We need a work-class underwater ROV, electric and on a tether, for survey ships that inspect gear on the seabed. Their crews can look at things now but can't touch them. So this one gets a manipulator arm on a skid that comes off for plain inspection work, and a shelf at the stern for the ship's positioning beacon. We'll build about 12 a year.

It works in sea water down to 1,000 m, sealed to IP68. Over everything it has to fit a deck cradle 1,400 long, 800 wide and 1,100 mm high, and hang from one hook. The handling plan allows 142 kg in air, fully dressed. It should make 2.5 knots ahead, and also move sideways, up and down and turn on the spot. The arm must hold 10 kg at 650 mm from the axis of its base, grip 19 mm bar handles, and stow inside the vehicle's outline. The pilot wants to see ahead, astern and the jaws. Leave room to hang on another 10 kg of survey gear, weighed in water.

The console and tether exist already. You get a fixed 500 V DC, 16 A at most, through 1,000 m of 17 mm tether with 5.8 ohm in its loop, an earth core and one fibre. That's about 400 V and 6.5 kW at the vehicle. The beacon is 84 mm across and 476 long; it stands upright with its top end in clear water. A recovery flasher and a locator, each 34 mm across, go with it. We have our own machine and fabrication shop, and the usual suppliers for castings, forgings, mouldings, extrusions, printed parts, sheet metal, plastics and foam, gears, springs, rubber, coatings and circuit boards.

## Design

**What the brief turns into**

- At 1,000 m the sea presses with 1,025 × 9.81 × 1,000 = 10.1 MPa.
- 2.5 knots is 1.29 m/s. A blunt box of 0.70 × 0.80 m with a drag coefficient of 1 needs ½ × 1,025 × 1.29² × 0.56 = 480 N, before tether drag.
- At full load the tether leaves 500 − 16 × 5.8 = 407 V.
- Twelve a year pay for no mould or die. Most pieces are routed, turned, milled or laser cut, and a few are sintered.

**1. Float on top, lead at the feet**

The float fills 580 to 780 mm above the deck. Pod and level thrusters hang below it, the vertical thrusters' nozzles stand in wells through it, the frame is open at half height, and the skid fills the lowest 205 mm. I estimate the centre of buoyancy 108 mm above that of gravity, so the vehicle rights itself with 183 × 9.81 × 0.108 = 194 N m times the sine of its angle. A closed, slim hull would drag less, but leaves no open bay for an arm. The float is syntactic foam of about 400 kg/m³, because ordinary foam crushes at this depth.

**2. Six fixed thrusters**

Two thrusters ahead, one across and two vertical would be simpler. At 250 N each they push ahead with 500 N, which leaves 20 N for the tether. Four level ones at 40° to the keel give 4 × 250 × cos 40° = 766 N ahead and 643 N sideways, and they also turn the vehicle. Two vertical ones give 500 N.

Each motor gives 2.8 N m at 2,800 rpm, or 820 W. Six drives at 2.3 A and two converters at 0.8 A draw 15.4 A of the 16.

**3. Oil where things turn, air only where electronics need it**

A dry thruster would put 10 MPa on its shaft seal. These are filled with oil, and a sprung diaphragm keeps it about 0.2 bar above the sea, so plain lip seals serve. The arm's joints share one oil line and a spring-loaded compensator.

Of the housings that we make, only the pod and the skid's small bottle are dry. The pod's waist is 168 mm outside and 154 inside: 10.1 × 168 / (2 × 7) = 121 MPa, about half the yield of 6061-T6.

**4. A frame that weighs nothing in water**

The sides are 25 mm PP, which is lighter than sea water; the same sheet in aluminium weighs three times as much. M8 bolts pull on steel barrel nuts or lock nuts, so no joint between the frame's panels relies on a thread in plastic. A 40 mm HDPE deck carries float, pod and thrusters, and its rim stands 22 mm proud of the sides as the fender.

**5. One hook**

A stainless plate carries the eye over the centre of gravity. Two aluminium beams, 15 × 40, take the pull out to the sides. At 3 g the hook bears 5.4 kN, and the nearer beam takes 64 % of it. If all of that hung from the beam's end screws, it would see 250 N m / 1,900 mm³ = 132 MPa at the next screw's hole, about half its yield.

**6. An arm that folds into the skid's bow**

Screw jacks are cheap to seal, but don't swing an elbow through the 180° that stowing needs. So every joint is a sealed can with a frameless motor, a strain wave reducer and a spring brake. Stretched out, the grip point lies 138 + 300 + 165 + 140 = 743 mm from the slew axis.

| Joint | Needs | Motor gives, at 70 % efficiency | Reducer and bearing |
|---|---|---|---|
| Slew | no lifting; held to 40 N m | 140 N m | bearing tilted by 115 of 156 N m |
| Lift | 84 N m, of which 10 × 9.81 × 0.605 = 59 is load | 1.25 × 160 × 0.7 = 140 | 108 mean, 176 peak |
| Elbow | 36 N m | 0.42 × 160 × 0.7 = 47 | 49 mean, 92 peak |
| Wrist | held to 8 N m | 14 | 11 mean, 28 peak |

The lift's brake holds 0.9 × 160 = 144 N m and the elbow's 72, so both keep their load without power. But the same 70 % lets them slip only at 206 and 103 N m, past the reducers' peaks, so weaker brakes have to be chosen.

A 2 kN screw actuator closes three crossing fingers. Each side gets about 1,000 N × 24 mm / 42 mm = 570 N at its V seats, which shut on 12 mm and open for a 19 mm bar.

**7. Eyes and beacon**

Two bow cameras ride on a bought pan and tilt unit. Its worm drives give 6 N m, and the cameras ask about 0.6. The elbow hides the jaws from them, so a third camera sits low in the skid and looks from the side. A fourth looks astern. The beacon stands in a split HDPE block on the shelf, with its top 178 mm above the float. Higher up, a clamp between two legs of a stainless hoop steadies its 84 mm body; clamp and hoop both end below its head.

**8. Leads that can't reach a propeller**

The tether ends in an oil-filled pot. A rod and fork pass its pull to the lift plate, so the connectors carry none. Each thruster has one screened lead with supply, earth and data. Supply, drive, instrument, arm and fibre plugs don't fit each other's sockets. Ties shorten the free lengths near the propellers. In the arm, lead and hose run from joint to joint.

**Making**

- Routed: PP and HDPE panels, saddles and blocks, acetal clamps, and the foam except for the beacon's turned collar.
- Turned: pod, bottle, thruster and joint housings in 6061, hard anodised against the sea; domes and compensator in acetal; shafts in 316.
- Milled: arm plates, thruster clamps and cold plates in 6061.
- Laser cut, some folded or welded: 316 links, lift plate, fingers and brackets; 5052 thruster brackets.
- Sintered PA12: nozzles and propellers, whose curved blades would be slow to mill.
- Bent or coiled 316: sonar guard, springs and the beacon hoop's rings, which are welded to straight legs.
- Etched and soldered: the pod's control and power boards.
- Bought: motors, reducers, brakes, drives, bearings, seals, connectors, converters, cameras, lamps, sonar, compass, lead and fasteners.

**Assembly and service**

1. Build and test thrusters and arm joints, the thrusters filled with oil.
2. Wire the tray on the pod's stern cap and close the pod.
3. Fit lift frame, hangers and thrusters to the fender deck, then the sides and lower deck.
4. Lower the float; add tether pot and shelf.
5. Bring the pod in from astern and strap it up.
6. Set the vehicle on the finished skid and join them with six links.
7. Lay the leads, connect and fill the arm's oil line, and trim in a tank.

A thruster comes off by its plug and its strap's two screws. The pod leaves astern once its leads are unplugged and its ties and straps are off.

**Check against the brief**

- Cradle: met, 1,230 × 720 × 958 mm. The width includes a loop of lamp lead that stands some 15 mm outside the port fender and can snag, so it has to be tied inboard.
- 142 kg: missed. I estimate 183 kg with oil and lead, and 170 without lead. A question to the buyer: can the handling plan be worked out again for 183 kg, with a margin until the first vehicle has been on the scales? If not, 41 kg have to come out, and arm, frame and float have to be sized afresh.
- 1,000 m and IP68: to be tested. The pod's caps are the place to watch: a plain 24 mm disc sees about 130 MPa, and the ports raise that locally, up to twofold and so to about the yield. The caps have to be worked out with their ports, and thickened if need be.
- 2.5 knots: to be tested; 766 N of static thrust against 480 leave at most 286 for the tether, since thrust falls with speed, and each metre of it across the flow takes ½ × 1,025 × 1.29² × 0.017 × 1.2 = 17 N. How much tether it must tow is to be asked of the buyer, and the thrust sized for that.
- Sideways, vertical and turning: met by the thruster layout.
- 400 V, 6.5 kW: met at rated load, 15.4 of 16 A. The drives can peak at 3.7 A each, 22 A together, so the controller caps their sum at 14.4 A, which leaves the converters their 1.6.
- 10 kg at 650 mm: met for the joints' torque, even at 743 mm from the slew axis; the plates and clamps between them are to be load tested. But nothing drives the pitch, and I expect the bow to dip about 31° with 10 kg of steel at full reach. Vertical thrust or shifting ballast well astern has to level it; the model has neither.
- 19 mm handles: to be tested. The actuator's 2 kN is optimistic for its size, so its maker has to confirm it or a larger one go in, and the wrist turns only 180°.
- Stowing: met, across the skid's bow and inside the fender's outline. The slew joint's cap and plugs stand above the skid, in the open bow.
- Views: ahead and astern met; the jaws in every pose, to be tested.
- Beacon: met for its place, upright and with clear water around its top end; its range is to be tested. Hoop and clamp end 12 and 23 mm below its 50 mm head, and nothing else on the vehicle reaches that height. A clamp on the head itself would cover 40 of the 50 mm. The head stands unguarded on deck, so it needs a cap that comes off for the dive, which isn't in the model yet.
- Flasher and locator: met, both held in one plate on the shelf.
- 10 kg of gear: not shown. Taking off all the lead frees 12.5 × (1 − 1,025 / 11,340) = 11.4 kg in water; trim is then to be set again. But the 1.4 kg to spare is under 1 % of the estimated weight, so the first vehicle's trim in the tank decides, and the float has to grow if it falls short.
- One hook: to be tested with a proof load; only the beams are worked out here, and the lift plate, its welds, the HDPE deck between beams and sides, and the barrel nuts' hold in the PP must follow before that.
- Removable skid: missed. It comes off by six links and two leads, but the vehicle then needs blocks on deck, because the screws of its stern trim weights reach 35 mm below the side frames. Off loose blocks it can tip onto someone's foot, so two bolted runners, deeper than those 35 mm and loaded with lead to the skid's weight in water, have to take its place. How much lead that is, and where it has to sit, is to be worked out once the vehicle's weight is settled, and trim without the skid is then to be tested. Until then the skid stays on.
- PP grows brittle in the cold, so the frame needs a knock test.

The model that follows still has its 183 kg and no runners. Both hold up its release, as do the other changes named above, and until the weight is settled with the buyer nobody lifts the vehicle by the present plan.

design.py (build123d, millimetres) builds the pieces and their assembly, and ends with product, the parts list, where each made piece names the folder of its shop programs. Part 1 of 6:

FILE: design.py
"""Tethered electric ROV for 1,000 m, with manipulator skid and beacon shelf. x to starboard, y to the bow, z up."""

import functools
import math
from collections import defaultdict, namedtuple

from build123d import *


Clamp = namedtuple("Clamp", "bore wall reach foot thick pitch rows screw depth")  # reach: from the bore's axis to the foot
Bearing = namedtuple("Bearing", "bore outside width split")
Optic = namedtuple("Optic", "diameter length bezel bezel_l glass")
Saddle = namedtuple("Saddle", "bore reach left right")
Motor = namedtuple("Motor", "outside gap_d bore stack winding")  # gap_d: the stator's bore; winding: each end's overhang
Eye = namedtuple("Eye", "x bore pinch_x slit_end key")  # key: the angle of its key screw
Cradle = namedtuple("Cradle", "bore wall thick screw_x")
Family = namedtuple("Family", "sold_as port body flats plug angle_plug sleeve")  # of connectors

# ---- Frame
HALF_WIDTH = 330  # over the side plates
HALF_LENGTH = 470
SIDE_T = 25
INNER = HALF_WIDTH - SIDE_T
PANEL_T = 20
SIDE_EDGE_R, PANEL_EDGE_R = 5, 3
SKID_H = 205
FRAME_TOP = 540
SIDE_OUTLINE = [(-HALF_LENGTH, SKID_H, 15), (280, SKID_H, 8), (245, 255, 40), (245, 310, 80), (440, 500, 40), (458, FRAME_TOP, 8), (-HALF_LENGTH, FRAME_TOP, 8)]
SIDE_WINDOWS = [[(375, 505, 15), (-375, 505, 20), (-375, 465, 30), (-170, 250, 30), (170, 250, 25), (170, 305, 40)],
                [(-240, 250, 15), (-432, 455, 12), (-432, 250, 15)]]
FRAME_SCREW, FRAME_HOLE = 8, 9
BARREL_D, BARREL_L, BARREL_HOLE = 12, 20, 12.2
BARREL_IN, EDGE_HOLE_DEPTH = 25, 40  # from a panel's edge
TOP_BARREL_IN, TOP_HOLE_DEPTH = 18, 29
TOP_SCREWS_Y = (-405, -150, 130, 395)
LINK_PITCH, LINK_W, LINK_T = 50, 22, 3
LINKS_Y = (-397, -95, 204)
DECK_Z = 208  # underside of the lower deck
DECK_TOP, DECK_MID = DECK_Z + PANEL_T, DECK_Z + PANEL_T / 2
DECK_SCREWS_Y = (-259, 55)
DECK_STERN, DECK_BOW, TONGUE_HALF, TONGUE_END = -460, 240, 52, 414
DECK_WINDOW = (35, 255, -320, -130)  # x0, x1, y0, y1, and mirrored
DECK_JET_WINDOW = [(35, -100, 15), (240, -100, 40), (280, -52, 40), (280, 12, 40), (255, 42, 30), (255, 190, 15), (35, 190, 15)]  # passes a vertical thruster's jet

# ---- Fender deck, float and lift point
FENDER_W, FENDER_L, FENDER_T, FENDER_CORNER_R, FENDER_EDGE_R = 704, 990, 40, 40, 12
FENDER_SINK_D, FENDER_SINK = 18, 7  # for M8 heads under the float
POD_WINDOW, LEAD_WINDOW, BOW_WINDOW = (-68, 68, -252, 245), (-68, 68, -452, -310), (-300, 300, 318, 445)
FENDER_WINDOWS = [(90, 300, -452, -325), (92, 160, -302, -198), (158, 262, 98, 205), (210, 300, 226, 296)]  # and mirrored
FLOAT_Z, FLOAT_TOP, FLOAT_HALF = FRAME_TOP + FENDER_T, 780, 324
FLOAT_PROFILE = [(-HALF_LENGTH, FLOAT_Z), (HALF_LENGTH, FLOAT_Z), (HALF_LENGTH, 675), (305, FLOAT_TOP), (-160, FLOAT_TOP), (-HALF_LENGTH, 705)]
FLOAT_CHAMFER, FLOAT_EDGE_R = 14, 8
CHANNEL_HALF, CHANNEL_FLOOR, CHANNEL_END, CHANNEL_FLOOR_R, CHANNEL_RIM_R = 48, 686, 50, 12, 6
LEAD_SLOT, LIFT_SLOT, POT_WELL_D = (-46, 46, -400, -240), (-32, 32, -170, 100), 134
SONAR_LEAD_Y, SONAR_LEAD_HOLE = 345, 30
WELL_D = 188
PILLAR_D, PILLAR_HOLE = 20, 22
STERN_PILLARS, BOW_PILLARS = [(-90, -120), (90, -120)], [(-55, 275), (55, 275)]
BEAM_Y, BEAM_HALF, BEAM_T, BEAM_H, BEAM_END_H, BEAM_SCREWS_X = 150, 296, 15, 40, 28, (-283, -138, 138, 283)
LIFT_T, LIFT_EYE, LIFT_EYE_D = 8, (-42, 820), 22  # the eye stands over the centre of gravity
LIFT_FOOT, LIFT_SCREW_X = (84, 36, 8), 28
LIFT_END = BEAM_Y - BEAM_T / 2 - LIFT_FOOT[2]
LIFT_GUSSET_L, LIFT_GUSSET_ROOT, LIFT_GUSSET_TIP, LIFT_GUSSET_T, LIFT_GUSSET_Z = 190, 34, 6, 6, 612
GUARD_ROD, GUARD_TOP, GUARD_BEND_R, GUARD_PLATE_T = 8, 843, 12, 4
GUARD_RAIL_Y, GUARD_RAIL_SPAN = 288, 366
GUARD_HOOP_X, GUARD_HOOP_SPAN = 100, 105
GUARD_WINDOW = (42, 90, 166, 260)  # and mirrored
SONAR_Y, SONAR_D, SONAR_H, SONAR_PCD, SONAR_FLANGE = 218, 56, 52, 68, 4

# ---- Stern shelf, beacon and flasher
SHELF_END, SHELF_BOW = -700, 35
SHELF_Z = FRAME_TOP - PANEL_T
SHELF_SCREWS_Y = (-545, -678)
BRACKET_OUTLINE = [(-HALF_LENGTH, FRAME_TOP, 5), (SHELF_END, FRAME_TOP, 6), (SHELF_END, 440, 40), (-565, 288, 20), (-HALF_LENGTH, 288, 8)]
BRACKET_WINDOW = [(-508, 510, 12), (-668, 510, 12), (-668, 450, 25), (-565, 335, 15), (-508, 335, 12)]
BRACKET_LINKS = [((-450, z), (-490, z - 30)) for z in (524, 355)]  # hole in the side frame, hole in the bracket
BEACON_AT = (-150, -600)
BEACON_D, BEACON_FOOT, BEACON_NECK, BEACON_TOP, TRANSDUCER_D = 84, 482, 908, 958, 76
BEACON_PLUG_D, BEACON_PLUG_L = 36, 62
BLOCK_W, BLOCK_DEPTH, BLOCK_H, BLOCK_FACET, BLOCK_GAP = 210, 200, 105, 25, 1
BLOCK_SCREW_X, BLOCK_SCREW_Z, BLOCK_GRIP = 52, 54, 40
BLOCK_FEET = [(-30, 72), (30, 72)]
COLLAR_D, COLLAR_H = 182, 188
COLLAR_Z = FRAME_TOP + BLOCK_H
HOOP_ROD, HOOP_R, HOOP_FOOT, HOOP_TOP, HOOP_THREAD = 8, 102, 460, 896, 66  # it ends below the beacon's head, which needs clear water
HOOP_RING_ROD = 6
HOOP_RING_R = HOOP_R - (HOOP_ROD + HOOP_RING_ROD) / 2
HOOP_RINGS_Z = (COLLAR_Z + HOOP_RING_ROD / 2, HOOP_TOP - HOOP_ROD / 2)
HEAD_CLAMP_Z, HEAD_CLAMP_H, HEAD_CLAMP_T, HEAD_CLAMP_WALL, HEAD_CLAMP_SCREW_X, LANYARD_ANGLE = 845, 40, 12.5, 10, 74, 55
FLASHER_AT, FLASHER_PITCH, FLASHER_D = (208, -560), 66, 34  # middle of the plate; flasher to locator
FLASHER_PLATE = (130, 60, 15)
FLASHER_POSTS, FLASHER_POST_H = [(x, y) for x in (-56, 56) for y in (-21, 21)], 35

# ---- Skid
SKID_OUTLINE = [(-HALF_LENGTH, 0, 25), (HALF_LENGTH, 0, 25), (HALF_LENGTH, SKID_H, 25), (-HALF_LENGTH, SKID_H, 15)]
SKID_WINDOWS = [(-438, -45, 55, 148), (85, 255, 55, 148)]
FLOOR_Z, FLOOR_STERN, FLOOR_BOW = 12, -440, 125  # the bow of the skid is the arm's bay
FLOOR_TOP, FLOOR_MID = FLOOR_Z + PANEL_T, FLOOR_Z + PANEL_T / 2
FLOOR_SCREWS_Y = (-387, -233, 81)
FLOOR_WINDOWS = [(100, 250, -332, -236), (-278, 278, -98, 58, 60)]  # the vertical thrusters' jets pass the second
TIE_ROD_AT, TIE_ROD_D, TIE_ROD_OUT, TIE_ROD_THREAD = (-452, 168), 8, 9, 45
FOAM = (380, 120, 30)  # length, height, thickness
FOAM_Y, FOAM_SCREW_PITCH = -245, 190
WEIGHT, WEIGHT_AT, WEIGHT_PITCH = (120, 40, 12), (20, 132), 80  # one to port
STERN_WEIGHTS, STERN_WEIGHT_AT = 2, (235, -337)  # under the lower deck; they come off for a payload
BALLAST, BALLAST_PITCH = (150, 40, 40), 100
BALLAST_AT = [(0, -412 + 43 * k) for k in range(4)]  # on the skid's floor; two come off for fresh water, and any for a payload
BOTTLE_X, BOTTLE_STERN, BOTTLE_D, BOTTLE_BORE, BOTTLE_L, BOTTLE_RIM = 186, -386, 128, 100, 260, 20
BOTTLE_PCD, BOTTLE_SCREWS, BOTTLE_FLANGE, BOTTLE_SPIGOT, BOTTLE_GLANDS, BOTTLE_COVER_T = 112, 8, 14, 14, (3, 8.5), 17
BOTTLE_CLOCK = 15  # first cover screw above the level
BOTTLE_SADDLE, BOTTLE_SADDLES_Y = Saddle(112, 68, 100, 76), (-353, -215)
BOTTLE_PORTS, BOTTLE_ANODE, BOTTLE_VENT, BOTTLE_PROBE_R = [(-14, 35), (14, 35)], (0, -4), (24, -28), 44
COMPENSATOR_X, COMPENSATOR_STERN, COMPENSATOR_BORE, COMPENSATOR_L, COMPENSATOR_FLOOR = -178, -400, 80, 172, 14
COMPENSATOR_SADDLE, COMPENSATOR_SADDLES_Y = Saddle(96, 56, 68, 68), (-360, -285)
FILL_PORT, HOSE_PORT = (17, -17), (-7, -4)
PISTON_AT, PISTON_L, PISTON_FLOOR, COMPENSATOR_SPIGOT = 55, 67, 10, 14
PISTON_GLAND_DEPTH = 1.76  # squeezes the sliding ring by 12 %, so that it drags with 60 N at most
SPRING_D, SPRING_WIRE, SPRING_COILS, SPRING_FREE, SPRING_SEAT = 62, 4.5, 9, 200, 3  # 115 N when empty and 277 N when full: 0.23 to 0.55 bar over the sea
SPRING_FITTED = COMPENSATOR_L - SPRING_SEAT - PISTON_AT - PISTON_FLOOR
# The arm camera lies low in the starboard bow, and looks at the jaws from the side, under the elbow
ARM_CAMERA_CLAMP, ARM_CAMERA_AIM = Clamp(36, 7, 32, 36, 20, 22, (0,), 5, 12), 45
ARM_CAMERA = Optic(ARM_CAMERA_CLAMP.bore, 70, 40, 10, 30)
WING_AT, WING_L, WING_CLAMP_AT, WING_T, WING_RELIEF = (418, 38), 56, 42, 3, 10  # the wing of its bracket

# ---- Units on the lower deck
COMPASS_AT, COMPASS_D, COMPASS_CLAMP_Y, COMPASS_L = (-249, -400), 100, -342, 90
COMPASS_CLAMP = Clamp(70, 8, 60, 60, 20, 40, (0,), 6, 17)
STERN_CAMERA_AT, STERN_CAMERA_D, STERN_CAMERA_L, STERN_SADDLE_Y = (244, -405), 100, 110, -365
STERN_SADDLE = Saddle(80, 96, 68, 60)
LAMP_Y, LAMP_Z, LAMP_L = 228, 328, 100
LAMP_CLAMP = Clamp(56, 8, 43, 50, 20, 32, (0,), 5, 15)
PAN_Y, TILT_H, PAN_FOOT_D, PAN_FOOT_T, PAN_PCD, PAN_BODY_D, TILT_HALF, TILT_TAIL = 362, 84, 96, 10, 80, 66, 41, 28
YOKE_T, YOKE_W, YOKE_REACH, YOKE_CLAMP_AT, YOKE_SCREW_PITCH = 3, 40, 74, 42, 20
CAMERA_CLAMP, CAMERA_BACK, CAMERA_FRONT = Clamp(48, 7, 34, 50, 20, 36, (0,), 5, 12), -35, 65
BOW_CAMERA = Optic(CAMERA_CLAMP.bore, CAMERA_FRONT - CAMERA_BACK, 52, 12, 38)
STERN_CAMERA, LAMP = Optic(STERN_SADDLE.bore, STERN_CAMERA_L, STERN_CAMERA_D, 26, 80), Optic(LAMP_CLAMP.bore, LAMP_L, 62, 18, 48)
EAR_GAP, EAR_T, PINCH_UP, CLAMP_FILLET = 6, 14, 8, 5
YOKE_LUG, SADDLE_GAP, SADDLE_SCREW_OUT = 35, 1, 10
CRADLE_GAP, CRADLE_EAR, CRADLE_BARREL_IN, STRAP_LUG, CRADLE_PLAY = 10, 12, 13, 26, 0.2

# ---- Thrusters: z runs from the nozzle's exit toward the dome
VECTOR = 40  # level thrusters, off the keel line
STERN_EXIT, BOW_EXIT, VERTICAL_AT, VERTICAL_EXIT_Z = (125, -380), (245, 150), (200, -20), 635
CAN_D, CAN_BORE, SPIGOT_PLAY, SPIGOT_L, SPIGOT_SCREW = 80, 70, 0.06, 18, 6
HEADS_SUNK, COUNTERSINK_D = 0.8, 9.76  # countersunk M4 screws: by how much their heads lie inside a can's diameter; their seats
GLAND_AT, GLAND_W, GLAND_DEPTH = 11.5, 2.8, 1.55  # groove that squeezes a 2 mm cord by 22 %
RELIEF, RELIEF_L, RAMP_L = 1.2, 9, 2  # a bore is so much wider where screws cross it, and an O-ring passes their holes untouched
THRUSTER_CLAMP, THRUSTER_CLAMP_AT = Clamp(CAN_D - 2, 4, 95, 76, 30, 56, (-8, 8), 6, 12), 140  # it lies in a groove of the motor tube, which passes the thrust
THRUSTER_CRADLE = Cradle(THRUSTER_CLAMP.bore, THRUSTER_CLAMP.wall, THRUSTER_CLAMP.thick, 46)
MOUNT_STEM, MOUNT_EAR, MOUNT_LUGS, MOUNT_EDGE_R = 10, 5.5, (-22, 20), 3
THRUSTER_Z = FRAME_TOP - THRUSTER_CLAMP.reach
PROP_D, PROP_PITCH, PROP_BLADES, PROP_Z, HUB_D, HUB_Z = 150, 100, 4, 35, 38, (16, 54)
BLADE_SECTIONS = [(15, 30, 7), (35, 44, 5.5), (55, 56, 4), (76, 62, 3)]  # radius, chord, thickness
BLADE_EDGE, DRIVE_PIN_Z = 1.2, 50
NOZZLE_SECTION = [(78.5, 0, -1.5), (83, 0, -1.5), (89, 56, -30), (89, 70, -4), (80, 70, -5), (77, 52, -40), (77, 20, -60)]
NOZZLE_ARMS, NOZZLE_ARM_T, NOZZLE_RING_D, NOZZLE_RING_L = 4, 6, 92, 16
CONE_TIP, TUBE_Z, TUBE_END, TAIL_END, DOME_END = 56, 92, 188, 230, 262
SHAFT_D, PROP_SEAT_D, SHAFT_SHOULDER_D, WEAR_SLEEVE_Z, WEAR_SLEEVE_L = 12, 10, 16, HUB_Z[1] + 0.2, 20
BEARING_6001, BEARING_688 = Bearing(12, 28, 8, 17.1), Bearing(8, 16, 5, 10.6)
BEARING_GRIP, HUB_GRIP, BOND_GAP = 0.008, 0.02, 0.04  # on the diameter: k5 journals, pressed hubs, bonded seats
SEAL_W, SHAFT_SEAL_D, SHIM_BORE, SHIM_T, SLIP_FIT = 7, 22, 20, 0.5, 0.02
STACK_Z, STACK_L, STATOR_BORE, ROTOR_BORE, WINDING_L, AIR_GAP = 117, 40, 48, 20, 5, 0.6
THRUSTER_MOTOR = Motor(CAN_BORE, STATOR_BORE, ROTOR_BORE, STACK_L, WINDING_L)
WIRE_HOLE_R, WIRE_HOLE_D = 20.5, 9
CHAMBER_D, DIAPHRAGM_Z, DIAPHRAGM_SKIN = 54, 226, 0.8
BEAD, BEAD_GLAND, BEAD_SEAT_D, BEAD_LIP = 2, 1.6, 61, 0.8  # the dome, seated on the housing's face, squeezes the diaphragm's bead by 20 %
DOME_PCD, DOME_SCREWS, DOME_GRIP, DOME_NOTCH, DOME_ROOF = 69, 4, 9, 10, 250
STOP_D, STOP_Z, STOP_FLOOR, STOP_BORE, STOP_HOLE, STOP_PCD = 56, 217.5, 2, 48, 3, 30  # the cup lands on it when its reserve of 18 mL is spent
CUP_D, CUP_Z, CUP_L, CUP_FLOOR = 44, 230, 12, 2.5
CUP_SPRING_D, CUP_SPRING_WIRE, CUP_SPRING_COILS, CUP_SPRING_FREE, CUP_SPRING_SEAT = 32, 2, 4, 60, 257  # 46 N: holds the oil 0.24 bar over the sea
CUP_SPRING_FITTED = CUP_SPRING_SEAT - CUP_Z - CUP_FLOOR
TAIL_PORT_Z, TAIL_PORT_R, TAIL_FILL_R = 207, 38, 34
DRIVE_D, DRIVE_T, DRIVE_SCREW_R, PHASE_SOCKET, FEED_SOCKET, SOCKET_DEPTH = 50, 8, 13, (8, -12), (-7, 0), 6
THRUSTER_BRACKET_T, THRUSTER_BRACKET_W, THRUSTER_BRACKET_DROP, THRUSTER_BRACKET_FOOT, THRUSTER_BRACKET_BEND = 8, 80, 68, 92, 14
THRUSTER_BRACKET_SCREWS = [(x, y) for x in (-25, 25) for y in (36, 78)]  # across, behind the upright's face

# ---- Electronics pod and tether pot
POD_Z, POD_D, POD_BORE, POD_RAW_BORE, POD_L, POD_LAND, POD_RIM = 460, 180, 156, 154, 420, 26, 30
POD_FLANGE, POD_SPIGOT, POD_CAP_T, POD_PCD, POD_SCREWS = 22, 20, 24, 168, 6
POD_GLANDS, POD_GLAND_W, POD_GLAND_DEPTH = (3.5, 11), 4.3, 2.8  # for 3.53 mm cord
POD_PORT_R, POD_PORTS, POD_MID_PORT, POD_NINTH_PORT = 52, 8, (0, -17), (-17, 11)
STERN_ANODE, BOW_ANODE, BOW_EARTH = (0, 16), (17, 11), (0, 30)
POD_CRADLE, HANGER_SCREW_X = Cradle(168, 14, SIDE_T, 109), 98  # the hangers lie in the tube's waist, against its rims; the waist bears 121 MPa at 1,000 m
HANGERS_Y = [side * (POD_L / 2 - POD_RIM - CRADLE_PLAY - POD_CRADLE.thick / 2) for side in (-1, 1)]
COLD_L, COLD_W, COLD_T, COLD_FOOT_T, COLD_FOOT_H, COLD_SCREW_X, COLD_SCREW_UP = 140, 62, 10, 12, 25, 14, 17  # 1 K/W from a converter to the sea
TRAY_T, TRAY_W, TRAY_STERN, TRAY_BOW, TRAY_SCREWS_AT, TRAY_SCREW_X = 3, 140, -112, 182, (104, 124), 20
GUIDE_Y, GUIDE_T, GUIDE_PLAY, GUIDE_SCREW_X = 176, 10, 0.8, 65
STANDOFF_H, BOARD_HOLE_IN = 10, 6
CONTROL_BOARD, CONTROL_BOARD_T, CONTROL_BOARD_Y = (110, 160), 1.6, 95
POWER_BOARD, POWER_BOARD_T, POWER_BOARD_Y, INLET_PEG = (110, 220), 2.4, 57, (16.5, -59.6)
CONVERTER, CONVERTER_AT, CONVERTER_PITCH = (116.8, 61, 12.7), 80, (106.7, 50.8)  # full brick outline and its four holes
CARRIER_W, CARRIER_T, CARRIER_TERMINAL, CARRIER_TERMINAL_Y = 42, 1.6, (15, 9, 10), 9.5  # the board on its pins, with screw terminals
MODULE, MODULE_AT, MODULE_PITCH = (56, 64, 13), 60, 46  # brake chopper and CAN repeater
MUX, MUX_Y, MUX_PITCH, LC_SOCKET = (80, 50, 13), -20, 70, (9.4, 6.4, 10)
PORT_THREAD, PORT_PITCH, PORT_FACE_D = 11.11, 1.27, 23  # 7/16-20 UNF
SUPPLY_THREAD, SUPPLY_PITCH = 15.88, 1.411  # 5/8-18 UNF
SOCKET_H, PLUG_END, ANGLE_PLUG_H, ANGLE_PLUG_OUT = 18, 45, 25, 20
POT_Y, POT_Z, POT_D, POT_BORE, POT_H, POT_FLOOR, POT_PCD, POT_SCREWS, POT_FLANGE, POT_SPIGOT, POT_GLAND = -215, 690, 124, 100, 72, 10, 112, 6, 6, 10, 4
POT_PORTS, POT_EARTH, POT_FACE_R, POT_NECK = {"supply": (-16, -4), "fibre": (20, -4)}, (-26, -32), 58.5, 15
POT_OIL_PORTS = [(36, -24), (4, -40)]  # fill and bleed
TERMINALS, TERMINALS_AT, TERMINALS_PITCH = (56, 18, 13), (0, 26), 48
TETHER_Z, TETHER_D, GLAND_D, GLAND_L, RESTRICTOR_THREAD, RESTRICTOR_STEM, RESTRICTOR_L = 731, 17, 36, 22, 24, 12, 210
POST_Y, POST_T, POST_W, POST_PITCH, POST_ARCH = -285.5, 15, 90, 66, (44, 110)  # the post takes the tether's side pull at the gland
FORK_W, FORK_SLOT, FORK_REACH, ANCHOR_Y, ANCHOR_ROD_L = 20, 10, 40, -104, 40  # fork head DIN 71752 G10 x 20
CLIP_BORE, CLIP_T, CLIP_AT = 8, 1, FORK_W / 2 + 0.2  # DIN 6799
PROBE, PROBE_R = (16, 8, 6), 72

# ---- Arm joints: z runs from the output's face to the cap, and x through the middle of the stop groove
Reducer = namedtuple("Reducer", "sold_as ratio outside pilot pilot_l flange pcd bolt bolt_l spline")  # spline: the flexspline's pitch diameter
JOINT_WALL, JOINT_NOSE_Z, JOINT_CAP_T, JOINT_RIM, CAN_PLAY, REDUCER_Z = 4, 2, 8, 2, 0.06, 12
OUTPUT_SCREWS, OUTPUT_GRIP, OUTPUT_THREAD, DOWEL_L, DOWEL_DEPTH = 6, 8, 10, 12, 7
DOWEL_FLOAT, DOWEL_PLAY = 1, 0.04  # the second dowel's room along and across its slot
STOP_PIN_L, STOP_PIN_OUT, STOP_DEPTH, STOP_PLAY = 22, 7.5, 6, 0.5
STOP_PIN_GRIP = 0.02  # the m6 pin's hole is reamed so much under size
KEY_D, KEY_L, KEY_POINT, RING_WALL = 4, 12, 3, 9  # key screw ISO 4028 M6 x 12
BRAKE_L, JOINT_SHAFT_D, GENERATOR_BORE, GENERATOR_L, WIRE_BUSH_D = 14, 8, 7, 12, 7
SLEEVE_WALL, SLEEVE_FLANGE, SLEEVE_WEB, END_PLATE_T = 7, 8, 9, 8
JOINT_PORTS, OIL_PORTS, BUS_SOCKET_X = [(0, -13), (0, 13)], [(-20, 0), (20, 0)], 14


class JointSize:
    """All sizes of a joint, from those of its can, reducer and motor. swing: degrees between its stops."""

    def __init__(self, name, can, output, output_pcd, screw, reducer, motor, brake, swing, stop_d, stop_r, key_angle=0):
        self.name, self.can, self.output, self.screw, self.reducer, self.motor, self.brake = name, can, output, screw, reducer, motor, brake
        self.swing, self.stop_d, self.stop_r, self.key_angle = swing, stop_d, stop_r, key_angle
        self.bore, self.seal, self.sleeve, self.rear_pilot = can - 2 * JOINT_WALL, output + 12, motor.outside + 2 * SLEEVE_WALL, round(reducer.spline) + 8
        self.bolt_holes, self.plate_screws, self.brake_screws = circle(reducer.pcd, 8, 22.5), circle(motor.outside + SLEEVE_WALL, 4, 45), circle(brake - 6, 2, 90)
        self.output_holes, self.dowels = circle(output_pcd, OUTPUT_SCREWS), circle(output_pcd, 2, 90)
        self.socket_r = self.sleeve / 2 - 3.5
        self.flange_z = REDUCER_Z + reducer.pilot_l
        self.tube_z, self.sleeve_z = self.flange_z - SPIGOT_L, self.flange_z + reducer.flange
        self.bearing_z = self.sleeve_z + SLEEVE_WEB - BEARING_688.width
        self.stack_z = self.sleeve_z + SLEEVE_WEB + motor.winding + 1
        self.wire_z = self.stack_z + motor.stack + WIRE_BUSH_D / 2
        self.plate_z = self.stack_z + motor.stack + motor.winding + 5
        self.brake_z = self.plate_z + END_PLATE_T
        self.servo_z = self.brake_z + BRAKE_L
        self.tube_end = self.servo_z + 2 * DRIVE_T + SPIGOT_L
        self.length = self.tube_end + JOINT_CAP_T


def circle(diameter, count, start=0):
    angles = [math.radians(start + 360 * k / count) for k in range(count)]
    return [(diameter / 2 * math.cos(a), diameter / 2 * math.sin(a)) for a in angles]


SIZE_25 = Reducer("size 25, 108 N m mean load, 176 N m peak, 156 N m tilting", 160, 107, 86, 36, 10, 96, 5, 30, 63.5)
SIZE_20 = Reducer("size 20, 49 N m mean load, 92 N m peak, 91 N m tilting", 160, 93, 72, 28, 10, 82, 5, 30, 50.8)
SIZE_14 = Reducer("size 14, 11 N m mean load, 28 N m peak, 41 N m tilting", 100, 73, 56, 27, 7, 65, 4, 25, 35.6)
LARGE = JointSize("Large", 116, 50, 36, 6, SIZE_25, Motor(70, 51, 40, 18, 5), brake=56, swing=100, stop_d=10, stop_r=42)  # slew and lift
SMALL = JointSize("Small", 102, 40, 28, 5, SIZE_20, Motor(50, 35, 26, 14, 4), brake=48, swing=180, stop_d=8, stop_r=36)  # elbow
WRIST = JointSize("Wrist", 86, 30, 21, 4, SIZE_14, Motor(38, 25, 16, 12, 4), brake=36, swing=180, stop_d=6, stop_r=34, key_angle=90)
JOINT_SIZES = (LARGE, SMALL, WRIST)

# ---- Arm
SLEW_POSE, LIFT_DOWN, ELBOW_POSE = 90, 45, 180  # stowed across the bow, inside the skid: slewed to starboard, the upper arm level, the elbow folded
SLEW_MIDDLE, LIFT_MIDDLE = SLEW_POSE - LARGE.swing / 2, LARGE.swing / 2 - LIFT_DOWN
SLEW_CLAMP, WRIST_CLAMP = Clamp(LARGE.can, RING_WALL, 70, 100, 16, 80, (0,), 8, 15), Clamp(WRIST.can, RING_WALL, 55, 62, 12, 46, (0,), 6, 14)
ARM_PLATE_T, ARM_Y, SLEW_Z = 15, 380, 52
ARM_X = -INNER + ARM_PLATE_T + SLEW_CLAMP.reach
SLEW_CLAMPS_Z = [SLEW_Z + LARGE.tube_z + SLEW_CLAMP.thick / 2 + up for up in (0, 84)]
ARM_BOLTS, ARM_CORNER_BOLTS = [(ARM_Y + y, z) for y in (-67, 67) for z in (70, 125)], [(432, FLOOR_MID), (445, 175)]
RIB_Y, RIB_TOP, RIB_H, RIB_STEP, RIB_SCREWS_Z = 257, 140, 60, 42, (58, 126)
SHOULDER, LIFT_H, UPPER_ARM, FOREARM = 138, 80, 300, 165
LIFT_FACE = -30  # the lift's output lies so far to starboard of the slew axis, when the arm points ahead
ELBOW_FACE = LIFT_FACE - LARGE.tube_z + SMALL.tube_z
SHOULDER_HUB_R, FOREARM_HUB_R, CHEEK_FOOT, CHEEK_PITCH, SHOULDER_ANODE = 33, 31, 76, 28, (112, -12)
UPPER_LINK_T, UPPER_LINK_W = 12, 36
UPPER_LINKS_Y = [LIFT_FACE - LARGE.tube_z - UPPER_LINK_T / 2 - back for back in (0, 84)]
UPPER_LINK_EYES = [Eye(0, LARGE.can, 86, 132, -90 - LIFT_MIDDLE), Eye(UPPER_ARM, SMALL.can, 221, 180, -90)]
WRIST_CLAMPS_X = [FOREARM - WRIST.tube_z - WRIST_CLAMP.thick / 2 - back for back in (0, 70)]
PALM, CHEEK_HALF = (73, 44, 15), 32
JAW_PIVOT, JAW_SPREAD, JAW_PIN_D, JAW_SPIGOT_D, GRIP_STROKE, GRIP_CASE_END, GRIP_SCREW_PITCH, GRIP_PIN_L = 100, 24, 10, 7, 16, 72, 52, 40
GRIP_PORT_R, GRIP_PORT_Z = 19, 45
FINGER_T, JAW_BUSH_D, LONG_BUSH, SHORT_BUSH, CHEEK_T, CHEEK_SCREW_Y = 6, 15, 18.6, 6.2, 4, 23
# The fingers cross: their 120 degree seats shut on a bar of 12, and their toothed tips toe in by 12 degrees
FINGER_SEAT = [(26, -26, 3), (42, -17, 3)]
FINGER_TEETH = [corner for k in range(4) for corner in ((62 + 7 * k, -28.5 - 1.5 * k), (66 + 7 * k, -26.5 - 1.5 * k, 0.6))]
FINGER_OUTLINE = [(-9, 11, 9), (-21, -33, 7), (-1, -38, 7), (8, -12, 6), *FINGER_SEAT, *FINGER_TEETH, (90, -34.5), (93, -27, 3), (60, 4, 20), (28, 12, 30)]

# ---- Threads and standard parts
PITCH = {3: 0.5, 4: 0.7, 5: 0.8, 6: 1, 8: 1.25, 10: 1.5, RESTRICTOR_THREAD: 1.5, PORT_THREAD: PORT_PITCH, SUPPLY_THREAD: SUPPLY_PITCH}
CLEAR = {3: 3.4, 4: 4.5, 5: 5.5, 6: 6.6, 8: 9, 10: 11}
BUTTON_HEAD = {3: (5.7, 1.65, 2), 4: (7.6, 2.2, 2.5), 5: (9.5, 2.75, 3), 6: (10.5, 3.3, 4), 8: (14, 4.4, 5), 10: (17.5, 5.5, 6)}  # across, high, key
CAP_HEAD = {3: (5.5, 3, 2.5), 4: (7, 4, 3), 5: (8.5, 5, 4), 6: (10, 6, 5), 8: (13, 8, 6)}
WASHER = {4: (9, 4.3, 0.8), 5: (10, 5.3, 1), 6: (12, 6.4, 1.6), 8: (16, 8.4, 1.6), 10: (20, 10.5, 2)}  # across, bore, thick
TOOTHED_WASHER, BOND_SEAT_D, BOND_SEAT = (10, 5.3, 0.6), 10.5, 0.5  # DIN 6798; its seat is spot-faced through the anodising; its teeth are not drawn
NUT_FLATS = {8: 13, 10: 16}
WASHER_T, ANODE_D, ANODE_H = 2, 26, 12
TIE_MOUNT_W, TIE_MOUNT_T, TIE_BRIDGE_AT, TIE_BRIDGE_H = 12, 3, 10, 7

UP, DOWN, PORT, STARBOARD, AHEAD, ASTERN = (0, 0, 1), (0, 0, -1), (-1, 0, 0), (1, 0, 0), (0, 1, 0), (0, -1, 0)
ON_BASE, UNDER_TOP = (Align.CENTER, Align.CENTER, Align.MIN), (Align.CENTER, Align.CENTER, Align.MAX)
SIDES, SIDE_NAMES = (-1, 1), ("port", "starboard")


# ======== Features

def outline(corners):
    """A face through corners (x, y), or (x, y, radius) where they are rounded."""
    with BuildSketch() as face:
        with BuildLine():
            Polyline(*[c[:2] for c in corners], close=True)
        make_face()
        for x, y, radius in [c for c in corners if len(c) == 3]:
            fillet(face.vertices().sort_by_distance((x, y, 0))[0], radius)
    return face.sketch


def window(x0, x1, y0, y1, radius=15):
    return outline([(x0, y0, radius), (x1, y0, radius), (x1, y1, radius), (x0, y1, radius)])


def disc(centre, diameter):
    with BuildSketch() as face:
        with Locations(centre):
            Circle(diameter / 2)
    return face.sketch


def both_sides(windows):
    return [*windows, *[(-x1, -x0, y0, y1) for x0, x1, y0, y1 in windows]]


def half_section(corners):
    """A face to revolve about z, through corners (r, z); a third number chamfers the corner, or rounds it if negative."""
    with BuildSketch() as face:
        with BuildLine():
            Polyline(*[c[:2] for c in corners], close=True)
        make_face()
        for r, z, size in [c for c in corners if len(c) == 3]:
            (chamfer if size > 0 else fillet)(face.vertices().sort_by_distance((r, z, 0))[0], abs(size))
    return Plane.XZ * face.sketch


def spigot(bore, shoulder, way, length=SPIGOT_L, gland=GLAND_AT):
    """Corners of a spigot with its O-ring groove, from the shoulder to the tip."""
    r, root = (bore - SPIGOT_PLAY) / 2, bore / 2 - GLAND_DEPTH
    near, far = shoulder + way * gland, shoulder + way * (gland + GLAND_W)
    return [(r, shoulder), (r, near), (root, near), (root, far), (r, far), (r, shoulder + way * length, 0.8)]


def stepped_spigot(bore, shoulder, way):
    """The same with a collar for radial screws, which fills the relief of its bore."""
    collar, ((r, _), *rest) = (bore + RELIEF) / 2 - 0.05, spigot(bore, shoulder, way)
    return [(collar, shoulder), (collar, shoulder + way * RELIEF_L), (r, shoulder + way * RELIEF_L), *rest]


def relieved_bore(bore, mouth, way, length=RELIEF_L):
    """Corners of a bore's mouth: a relief where the screws cross it, and an 18 degree ramp to the sealing face."""
    wide = (bore + RELIEF) / 2
    return [(wide, mouth, 0.6), (wide, mouth + way * (length + 0.2)), (bore / 2, mouth + way * (length + RAMP_L))]


def seat(point, way, across=None):
    """A place whose z axis points out of the work."""
    return Plane(point, x_dir=across, z_dir=way).location


def seats(points, z, way=UP):
    return [seat((x, y, z), way, STARBOARD) for x, y in points]


def radial(diameter, z, count=3, start=0):
    return [seat((x, y, z), (x, y, 0), UP) for x, y in circle(diameter, count, start)]


def raised(places, height):
    return [place * Pos(0, 0, height) for place in places]


def drill(places, diameter, depth):
    with Locations(*places):
        Cylinder(diameter / 2, depth, align=UNDER_TOP, mode=Mode.SUBTRACT)


def blind_hole(places, diameter, depth):
    """Ends in the drill's point."""
    drill(places, diameter, depth)
    with Locations(*raised(places, -depth)):
        Cone(0, diameter / 2, 0.3 * diameter, align=UNDER_TOP, mode=Mode.SUBTRACT)


def tap(places, size, depth):
    """A blind thread, with its core hole running on."""
    drill(places, size, depth)
    drill(places, size - PITCH[size], depth + 2.5 * PITCH[size])


def counterbore(places, size, through, diameter, depth):
    drill(places, CLEAR[size], through)
    drill(places, diameter, depth)


def countersink(places):
    """Seats for countersunk M4 screws in the wall of a can."""
    drill(places, CLEAR[4], 6)
    with Locations(*places):
        Cone(2, COUNTERSINK_D / 2, COUNTERSINK_D / 2 - 2, align=UNDER_TOP, mode=Mode.SUBTRACT)


def edge_seats(ys, z):
    return [seat((s * INNER, y, z), (s, 0, 0)) for s in SIDES for y in ys]


def barrel_joints(ys):
    """Bolt holes in both edges of a panel, and the cross holes for their barrel nuts."""
    blind_hole(edge_seats(ys, PANEL_T / 2), FRAME_HOLE, EDGE_HOLE_DEPTH)
    drill(seats([(s * (INNER - BARREL_IN), y) for s in SIDES for y in ys], PANEL_T), BARREL_HOLE, PANEL_T)


def tie_threads(ties, level=0):
    tap([Pos(0, 0, -level) * place for place in ties.values()], 4, 10)


def face_edges(part):
    """The edges of a plate's two broad faces."""
    faces = part.faces().filter_by(Plane.XY).sort_by(Axis.Z)
    return faces[0].edges() + faces[-1].edges()


def tube(outer, inner, z0, z1, edge=0.3):
    with BuildPart() as part:
        revolve(half_section([(inner / 2, z0, edge), (outer / 2, z0, edge), (outer / 2, z1, edge), (inner / 2, z1, edge)]), Axis.Z)
    return part.part


def plan(places):
    return [(place.position.X, place.position.Y) for place in places]


def shifted(points, by):
    return [(x + by[0], y + by[1]) for x, y in points]


# ======== Places that pieces share

def clamp_feet(clamp):
    return [seat((s * clamp.pitch / 2, -clamp.reach, z), ASTERN) for s in SIDES for z in clamp.rows]


def pinch_seat(outer_r):
    return seat((EAR_GAP / 2 + EAR_T, outer_r + PINCH_UP, 0), STARBOARD)


def saddle_screws(saddle, height, way):
    return [seat((s * (saddle.bore / 2 + SADDLE_SCREW_OUT), height, 0), way) for s in SIDES]


def cradle_screws(cradle, height):
    return [seat((s * cradle.screw_x, height, 0), AHEAD) for s in SIDES]


def key_seat(bore, angle, z=0):
    return radial(bore + 2 * RING_WALL, z, 1, angle)


def facing(origin, z_way, y_way):
    return seat(origin, z_way, Vector(y_way).cross(Vector(z_way)))


def level_thruster(exit_at, side, lean):
    heading = math.radians(VECTOR)
    return facing((side * exit_at[0], exit_at[1], THRUSTER_Z), (side * lean * math.sin(heading), math.cos(heading), 0), DOWN)


# A thruster's clamp has its foot toward -y. The number is the roll of its connector, from the clamp's x.
THRUSTERS = {
    "port stern": (level_thruster(STERN_EXIT, -1, 1), 90),
    "starboard stern": (level_thruster(STERN_EXIT, 1, 1), 90),
    "port bow": (level_thruster(BOW_EXIT, -1, -1), 180),
    "starboard bow": (level_thruster(BOW_EXIT, 1, -1), 0),
    "port vertical": (facing((-VERTICAL_AT[0], VERTICAL_AT[1], VERTICAL_EXIT_Z), DOWN, AHEAD), 140),
    "starboard vertical": (facing((*VERTICAL_AT, VERTICAL_EXIT_Z), DOWN, AHEAD), 40),
}
LEVEL_FEET = [place * Pos(0, 0, THRUSTER_CLAMP_AT) * foot for name, (place, _) in THRUSTERS.items() if "vertical" not in name for foot in clamp_feet(THRUSTER_CLAMP)]
BRACKET_FACE_Y = VERTICAL_AT[1] - THRUSTER_CLAMP.reach
BOTTLE_Z, COMPENSATOR_Z = FLOOR_TOP + BOTTLE_SADDLE.reach, FLOOR_TOP + COMPENSATOR_SADDLE.reach
BOTTLE_SADDLES = [facing((BOTTLE_X, y, BOTTLE_Z), ASTERN, UP) for y in BOTTLE_SADDLES_Y]
COMPENSATOR_SADDLES = [facing((COMPENSATOR_X, y, COMPENSATOR_Z), ASTERN, UP) for y in COMPENSATOR_SADDLES_Y]
STERN_SADDLE_PLACE = facing((STERN_CAMERA_AT[0], STERN_SADDLE_Y, DECK_TOP + STERN_SADDLE.reach), ASTERN, UP)
COMPASS_CLAMP_PLACE = facing((COMPASS_AT[0], COMPASS_CLAMP_Y, DECK_TOP + COMPASS_CLAMP.reach), ASTERN, UP)
LAMP_SCREWS = [(LAMP_Y, LAMP_Z + s * LAMP_CLAMP.pitch / 2) for s in SIDES]
WEIGHT_SCREWS = [(WEIGHT_AT[0] + s * WEIGHT_PITCH / 2, WEIGHT_AT[1]) for s in SIDES]
STERN_WEIGHT_SCREWS = shifted([(s * WEIGHT_PITCH / 2, 0) for s in SIDES], STERN_WEIGHT_AT)
BALLAST_SCREWS = [(x + s * BALLAST_PITCH / 2, y) for x, y in BALLAST_AT for s in SIDES]
FOAM_FRAMES = [facing((side * (INNER - FOAM[2] / 2), FOAM_Y, FLOOR_TOP), STARBOARD, UP) for side in SIDES]
FOAM_SEATS = [seat((s * FOAM_SCREW_PITCH / 2, FOAM[1], 0), AHEAD) for s in SIDES]
HOOP_LEGS = circle(2 * HOOP_R, 4, 45)
YOKE_HOLES = [(0, s * YOKE_SCREW_PITCH / 2) for s in SIDES] + [(0, YOKE_CLAMP_AT + s * CAMERA_CLAMP.pitch / 2) for s in SIDES]
WING_BOLTS = ARM_BOLTS[::2]  # to starboard these holes are free
WING_HOLES = [(z - WING_AT[1], y - WING_AT[0]) for y, z in WING_BOLTS]
WING = Pos(0, 0, WING_T / 2) * Rot(ARM_CAMERA_AIM, 0, 0)  # in the middle of the sheet, with y along the wing
WING_SCREWS = [(s * ARM_CAMERA_CLAMP.pitch / 2, WING_CLAMP_AT) for s in SIDES]
PAN_SCREWS = circle(PAN_PCD, 4, 45)
SONAR_SCREWS = circle(SONAR_PCD, 3, 30)
POST_SCREWS = [(s * POST_PITCH / 2, POST_Y) for s in SIDES]
BEAM_SCREWS = [(x, s * BEAM_Y) for s in SIDES for x in BEAM_SCREWS_X]
BRACKET_BOLTS = {side: [(side * VERTICAL_AT[0] + x, BRACKET_FACE_Y - y) for x, y in THRUSTER_BRACKET_SCREWS] for side in SIDES}
DRIVE_SCREWS = [(0, s * DRIVE_SCREW_R) for s in SIDES]
POD_PORT_POINTS = [*circle(2 * POD_PORT_R, POD_PORTS, 180 / POD_PORTS), POD_NINTH_PORT]
COLD_SCREWS = [(s * COLD_SCREW_X, COLD_SCREW_UP) for s in SIDES]
CAP_INSIDE = POD_FLANGE - POD_CAP_T
COLD_Y = -POD_L / 2 - CAP_INSIDE
TRAY_SCREWS = [(s * TRAY_SCREW_X, COLD_Y + at) for s in SIDES for at in TRAY_SCREWS_AT]
GUIDE_SCREWS, TRAY_EARTH = [(s * GUIDE_SCREW_X, GUIDE_Y) for s in SIDES], (-63, 140)
# Ports of each cap, anticlockwise from the right as seen from outside: four above the tray, four below, and at the bow a ninth within their ring
STERN_PORTS = ["stern camera", "fibre", "beacon", "compass", "port stern", "supply", "skid", "starboard stern"]
BOW_PORTS = ["pan and tilt", "port lamp", "starboard lamp", "sonar", "starboard bow", "starboard vertical", "port vertical", "port bow", "arm camera"]


# Screws of the cable ties' mounts, by the lead that they hold; x runs with the lead
FENDER_TIES = {f"{word} bow": seat((side * 120, 456, FRAME_TOP), DOWN, (side, 0, 0)) for side, word in zip(SIDES, SIDE_NAMES)}
FENDER_TIES |= {name: seat((side * 11, -288, FLOAT_Z), UP, ASTERN) for side, name in zip(SIDES, POT_PORTS)}
HANGER_TIES = {f"{word} lamp": seat((side * (POD_CRADLE.screw_x + CRADLE_EAR), -45, 0), (side, 0, 0), DOWN) for side, word in zip(SIDES, SIDE_NAMES)}
BOW_STRAP_TIES, STERN_STRAP_TIES = ({f"{word} {station}": Rot(0, 0, -side * 45) * seat((0, POD_CRADLE.bore / 2 + POD_CRADLE.wall, 0), AHEAD, way) for side, word in zip(SIDES, SIDE_NAMES)}
                                    for station, way in (("vertical", DOWN), ("stern", UP)))
DECK_TIES = {name: seat((x, y, DECK_TOP), UP, way) for name, x, y, way in (
    ("compass", -105, -331, PORT), ("stern camera", 105, -331, STARBOARD), ("beacon inner", -90, -450, PORT), ("beacon outer", -195, -450, PORT),
    ("pan and tilt", 0, 250, AHEAD), ("skid", 24, -255, AHEAD), ("lamp loop", -210, -115, PORT), ("arm camera deck", 22, 130, ASTERN),
    ("beacon middle", -22, -375, ASTERN), ("port lamp inner", -22, 50, ASTERN), ("port lamp outer", -275, 85, AHEAD), ("starboard lamp deck", 135, 205, STARBOARD))}
FLOOR_TIES = {name: seat((x, y, FLOOR_TOP), UP, way) for name, x, y, way in (
    ("slew first", 70, 72, PORT), ("slew second", -120, 72, PORT), ("oil aft", -106, -200, AHEAD), ("oil middle", -250, 66, AHEAD), ("arm camera floor", 205, 108, STARBOARD))}
RIB_TIES = {name: seat((x, RIB_Y - ARM_PLATE_T / 2, z), ASTERN, UP) for name, x, z in (("slew", -245, 76), ("slew oil", -276, 92))}
WING_TIES = {"arm camera bracket": seat((0, -105, WING_T), UP, AHEAD)}
ELBOW_TIES = {name: Pos(UPPER_ARM, 0, 0) * radial(SMALL.can + 2 * RING_WALL, 0, 1, angle)[0] for name, angle in (("elbow", 80), ("elbow oil", 105))}
WRIST_TIES = {name: radial(WRIST.can + 2 * RING_WALL, 0, 1, angle)[0] for name, angle in (("wrist", 180), ("wrist oil", 155))}


def board_holes(size, y=0):
    rows = (-1, 0, 1) if size == POWER_BOARD else SIDES
    return [(side * (size[0] / 2 - BOARD_HOLE_IN), y + row * (size[1] / 2 - BOARD_HOLE_IN)) for side in SIDES for row in rows]


# ======== Frame

def make_side_frame():
    with BuildPart() as frame:
        extrude(outline(SIDE_OUTLINE), SIDE_T)
        for corners in SIDE_WINDOWS:
            extrude(outline(corners), SIDE_T, mode=Mode.SUBTRACT)
        fillet(face_edges(frame), SIDE_EDGE_R)
        drill(seats([(y, DECK_MID) for y in LINKS_Y + DECK_SCREWS_Y] + [hole for hole, _ in BRACKET_LINKS], SIDE_T), FRAME_HOLE, SIDE_T)
        drill(seats(LAMP_SCREWS, SIDE_T), CLEAR[5], SIDE_T)
        drill(seats([(y, FRAME_TOP - TOP_BARREL_IN) for y in TOP_SCREWS_Y], SIDE_T), BARREL_HOLE, SIDE_T)
        blind_hole([seat((y, FRAME_TOP, SIDE_T / 2), AHEAD) for y in TOP_SCREWS_Y], FRAME_HOLE, TOP_HOLE_DEPTH)
    return frame.part

def make_lower_deck():
    half = [(INNER, DECK_STERN, 4), (INNER, DECK_BOW, 4), (TONGUE_HALF, DECK_BOW, 25), (TONGUE_HALF, TONGUE_END, 40)]
    with BuildPart() as deck:
        extrude(outline(half + [(-x, y, r) for x, y, r in half[::-1]]), PANEL_T)
        for sizes in both_sides([DECK_WINDOW]):
            extrude(window(*sizes), PANEL_T, mode=Mode.SUBTRACT)
        for side in SIDES:
            extrude(outline([(side * x, y, r) for x, y, r in DECK_JET_WINDOW]), PANEL_T, dir=UP, mode=Mode.SUBTRACT)
        fillet(face_edges(deck), PANEL_EDGE_R)
        barrel_joints(LINKS_Y + DECK_SCREWS_Y)
        feet = [COMPASS_CLAMP_PLACE * foot for foot in clamp_feet(COMPASS_CLAMP)] + [STERN_SADDLE_PLACE * foot for foot in saddle_screws(STERN_SADDLE, 0, ASTERN)]
        drill(seats(plan(feet), PANEL_T), CLEAR[6], PANEL_T)
        drill(seats(shifted(PAN_SCREWS, (0, PAN_Y)), PANEL_T), CLEAR[6], PANEL_T)
        drill(seats(STERN_WEIGHT_SCREWS, PANEL_T), CLEAR[8], PANEL_T)
        tie_threads(DECK_TIES, DECK_Z)
    return deck.part


def make_fender_deck():
    """The black plate that carries float, pod and thrusters; its rounded rim is the fender."""
    with BuildPart() as deck:
        with BuildSketch():
            RectangleRounded(FENDER_W, FENDER_L, FENDER_CORNER_R)
        extrude(amount=FENDER_T)
        fillet(face_edges(deck), FENDER_EDGE_R)
        for sizes in [POD_WINDOW, LEAD_WINDOW, BOW_WINDOW, *both_sides(FENDER_WINDOWS)]:
            extrude(window(*sizes), FENDER_T, mode=Mode.SUBTRACT)
        drill(seats([(s * VERTICAL_AT[0], VERTICAL_AT[1]) for s in SIDES], FENDER_T), WELL_D, FENDER_T)
        counterbore(seats([(s * (INNER + SIDE_T / 2), y) for s in SIDES for y in TOP_SCREWS_Y], FENDER_T), 8, FENDER_T, FENDER_SINK_D, FENDER_SINK)
        counterbore(seats([(s * HANGER_SCREW_X, y) for s in SIDES for y in HANGERS_Y] + BRACKET_BOLTS[-1] + BRACKET_BOLTS[1], FENDER_T), 8, FENDER_T, FENDER_SINK_D, FENDER_SINK)
        counterbore(seats(plan(LEVEL_FEET), FENDER_T), 6, FENDER_T, 14, FENDER_T / 2)
        drill(seats(BEAM_SCREWS + POST_SCREWS, FENDER_T), CLEAR[8], FENDER_T)
        drill(seats(STERN_PILLARS + BOW_PILLARS, FENDER_T), CLEAR[10], FENDER_T)
        tie_threads(FENDER_TIES, FRAME_TOP)
    return deck.part


def make_link_plate():
    with BuildPart() as link:
        with BuildSketch():
            with Locations((LINK_PITCH / 2, 0)):
                SlotCenterToCenter(LINK_PITCH, LINK_W)
        extrude(amount=LINK_T)
        drill(seats([(0, 0), (LINK_PITCH, 0)], LINK_T), FRAME_HOLE, LINK_T)
    return link.part


@functools.cache
def float_body():
    with BuildPart() as body:
        extrude(Plane.YZ * outline(FLOAT_PROFILE), FLOAT_HALF, both=True)
        shoulders = [e for e in body.edges() if abs(e.center().X) > FLOAT_HALF - 1 and e.bounding_box().min.Z > FLOAT_Z + 1]
        chamfer(shoulders, FLOAT_CHAMFER)
        fillet([e for e in body.edges() if e.center().Z > FLOAT_Z + 1], FLOAT_EDGE_R)
    return body.part


def channel_plan(inset=0):
    return window(inset - CHANNEL_HALF, CHANNEL_HALF - inset, -FENDER_L / 2 - 10, CHANNEL_END - inset, 25 - inset)


@functools.cache
def channelled_float():
    """The tether's channel is blended all round, so that nothing chafes."""
    with BuildPart() as channel:
        extrude(Pos(0, 0, CHANNEL_FLOOR) * channel_plan(), FLOAT_TOP)
        fillet(channel.edges().group_by(Axis.Z)[0], CHANNEL_FLOOR_R)
    with BuildPart() as body:
        add(float_body())
        add(channel.part, mode=Mode.SUBTRACT)
        fillet(new_edges(float_body(), channel.part, combined=body.part).filter_by(lambda edge: float_body().shell().distance_to(edge @ 0.5) < 0.01), CHANNEL_RIM_R)
    return body.part


def float_rooms():
    """Rooms in the underside, each with its depth: for the lift beams, and for the lift plate with its feet."""
    beams = [(-BEAM_HALF - 12, BEAM_HALF + 12, s * BEAM_Y - 14, s * BEAM_Y + 14, BEAM_H + 4) for s in SIDES]
    return [(window(*sizes, 11), depth) for *sizes, depth in [*beams, (-46, 46, -BEAM_Y - 20, BEAM_Y + 20, 104)]]


def float_openings():
    wells = [disc((s * VERTICAL_AT[0], VERTICAL_AT[1]), WELL_D) for s in SIDES]
    return [*wells, disc((0, POT_Y), POT_WELL_D), disc((0, SONAR_LEAD_Y), SONAR_LEAD_HOLE), window(*LEAD_SLOT), window(*LIFT_SLOT, 11)]


def make_float():
    with BuildPart() as block:
        add(channelled_float())
        drill(seats(STERN_PILLARS + BOW_PILLARS, FLOAT_TOP), PILLAR_HOLE, FLOAT_TOP)
        for opening in float_openings():
            extrude(opening, FLOAT_TOP, mode=Mode.SUBTRACT)
        for room, depth in float_rooms():
            extrude(Pos(0, 0, FLOAT_Z) * room, depth, mode=Mode.SUBTRACT)
    return block.part


def make_float_pillar():
    height = FLOAT_TOP - FLOAT_Z
    with BuildPart() as pillar:
        revolve(half_section([(0, 0), (PILLAR_D / 2, 0, 1), (PILLAR_D / 2, height, 1), (0, height)]), Axis.Z)
        tap([seat((0, 0, 0), DOWN), seat((0, 0, height), UP)], 10, 24)
    return pillar.part


def make_lift_plate():
    """A closed frame in the keel's plane, in which the tether pulls; gussets on both faces take the hoist's side pull."""
    end, foot, (eye_y, eye_z) = LIFT_END, FLOAT_Z + 6, LIFT_EYE
    with BuildPart() as plate:
        extrude(outline([(-end, foot), (end, foot), (end, foot + 42, 15), (eye_y + 20, eye_z + 30, 25), (eye_y - 22, eye_z + 30, 25), (ANCHOR_Y - 15, TETHER_Z + 10, 20), (-end, foot + 42, 15)]), LIFT_T)
        extrude(outline([(10 - end, foot + 16, 10), (end - 10, foot + 16, 10), (eye_y, eye_z - 22, 20)]), LIFT_T, mode=Mode.SUBTRACT)
        drill(seats([LIFT_EYE], LIFT_T), LIFT_EYE_D, LIFT_T)
        drill(seats([(ANCHOR_Y, TETHER_Z)], LIFT_T), FORK_SLOT + 0.3, LIFT_T)
    return plate.part


def make_lift_gusset():
    """Stands on a leg of the lift plate along x, from the foot toward the eye."""
    with BuildPart() as gusset:
        extrude(outline([(0, 0), (LIFT_GUSSET_L, 0), (LIFT_GUSSET_L, LIFT_GUSSET_TIP, 3), (0, LIFT_GUSSET_ROOT)]), LIFT_GUSSET_T / 2, both=True)
    return gusset.part


def make_lift_foot():
    with BuildPart() as foot:
        with BuildSketch():
            RectangleRounded(*LIFT_FOOT[:2], 6)
        extrude(amount=LIFT_FOOT[2])
        drill(seats([(s * LIFT_SCREW_X, 0) for s in SIDES], LIFT_FOOT[2]), 8, LIFT_FOOT[2])  # M8
    return foot.part


def make_lift_beam():
    """Stands across the fender deck, and leads the hoist's pull out to the side frames: up to 132 MPa at 3 g."""
    half = [(BEAM_HALF, 0), (BEAM_HALF, BEAM_END_H, 5), (LIFT_FOOT[0], BEAM_H, 50)]
    with BuildPart() as beam:
        extrude(outline(half + [(-x, *rest) for x, *rest in half[::-1]]), BEAM_T / 2, both=True)
        drill(seats([(s * LIFT_SCREW_X, BEAM_H / 2) for s in SIDES], BEAM_T / 2), CLEAR[8], BEAM_T)
        tap([seat((x, 0, 0), ASTERN) for x in BEAM_SCREWS_X], 8, 20)
    return beam.part


GUARD_LEGS = [(s * GUARD_RAIL_SPAN / 2, GUARD_RAIL_Y) for s in SIDES] + [(sx * GUARD_HOOP_X, SONAR_Y + sy * GUARD_HOOP_SPAN / 2) for sx in SIDES for sy in SIDES]


def make_guard_plate():
    wing, back, front = GUARD_RAIL_SPAN / 2 + 12, SONAR_Y - GUARD_HOOP_SPAN / 2 - 12, GUARD_RAIL_Y + 12
    half = [(GUARD_HOOP_X + 12, back, 10), (GUARD_HOOP_X + 12, front - 24, 10), (wing, front - 24, 10), (wing, front, 10)]
    with BuildPart() as plate:
        extrude(outline(half + [(-x, y, r) for x, y, r in half[::-1]]), GUARD_PLATE_T)
        for sizes in both_sides([GUARD_WINDOW]):
            extrude(window(*sizes, 10), GUARD_PLATE_T, mode=Mode.SUBTRACT)
        drill(seats(GUARD_LEGS, GUARD_PLATE_T), GUARD_ROD + 0.2, GUARD_PLATE_T)
        drill(seats(BOW_PILLARS, GUARD_PLATE_T), CLEAR[10], GUARD_PLATE_T)
        drill(seats(shifted(SONAR_SCREWS, (0, SONAR_Y)), GUARD_PLATE_T), 4, GUARD_PLATE_T)  # M4
    return plate.part


def bent_rod(diameter, radius, points):
    with BuildPart() as rod:
        with BuildLine() as path:
            FilletPolyline(*points, radius=radius)
        with BuildSketch(Plane(points[0])):
            Circle(diameter / 2)
        sweep(path=path.wire())
    return rod.part


def guard_arch(span):
    height = GUARD_TOP - FLOAT_TOP
    return bent_rod(GUARD_ROD, GUARD_BEND_R, [(-span / 2, 0, 0), (-span / 2, 0, height), (span / 2, 0, height), (span / 2, 0, 0)])


def make_guard_rail():
    return guard_arch(GUARD_RAIL_SPAN)


def make_guard_hoop():
    return guard_arch(GUARD_HOOP_SPAN)


# ======== Stern shelf

def make_stern_bracket():
    with BuildPart() as bracket:
        extrude(outline(BRACKET_OUTLINE), SIDE_T)
        extrude(outline(BRACKET_WINDOW), SIDE_T, mode=Mode.SUBTRACT)
        fillet(face_edges(bracket), PANEL_EDGE_R)
        drill(seats([(y, SHELF_Z + PANEL_T / 2) for y in SHELF_SCREWS_Y] + [hole for _, hole in BRACKET_LINKS], SIDE_T), FRAME_HOLE, SIDE_T)
    return bracket.part


def make_shelf():
    with BuildPart() as shelf:
        with BuildSketch() as face:
            with BuildLine():
                Polyline((-INNER, SHELF_END), (-INNER, -HALF_LENGTH), (INNER, -HALF_LENGTH), (INNER, SHELF_END))
                ThreePointArc((INNER, SHELF_END), (0, SHELF_END - SHELF_BOW), (-INNER, SHELF_END))
            make_face()
            fillet(face.vertices(), 4)
        extrude(amount=PANEL_T)
        drill(seats([BEACON_AT], PANEL_T), BEACON_D + 6, PANEL_T)
        fillet(face_edges(shelf), PANEL_EDGE_R)
        barrel_joints(SHELF_SCREWS_Y)
        drill(seats(shifted(HOOP_LEGS + BLOCK_FEET, BEACON_AT), PANEL_T), CLEAR[8], PANEL_T)
        drill(seats(shifted(FLASHER_POSTS, FLASHER_AT), PANEL_T), 5, PANEL_T)  # M5
    return shelf.part


def block_half():
    """Half of the faceted block that clamps the beacon."""
    x, y, split = BLOCK_W / 2, BLOCK_DEPTH / 2, BLOCK_GAP / 2
    with BuildPart() as half:
        extrude(outline([(-x, split), (x, split), (x, y - BLOCK_FACET, 4), (x - BLOCK_FACET, y, 4), (BLOCK_FACET - x, y, 4), (-x, y - BLOCK_FACET, 4)]), BLOCK_H)
        drill(seats([(0, 0)], BLOCK_H), BEACON_D, BLOCK_H)
        drill(seats(HOOP_LEGS[:2], BLOCK_H), HOOP_ROD + 3, BLOCK_H)
    return half.part


def block_screws(y, way):
    return [seat((s * BLOCK_SCREW_X, y, BLOCK_SCREW_Z), way) for s in SIDES]
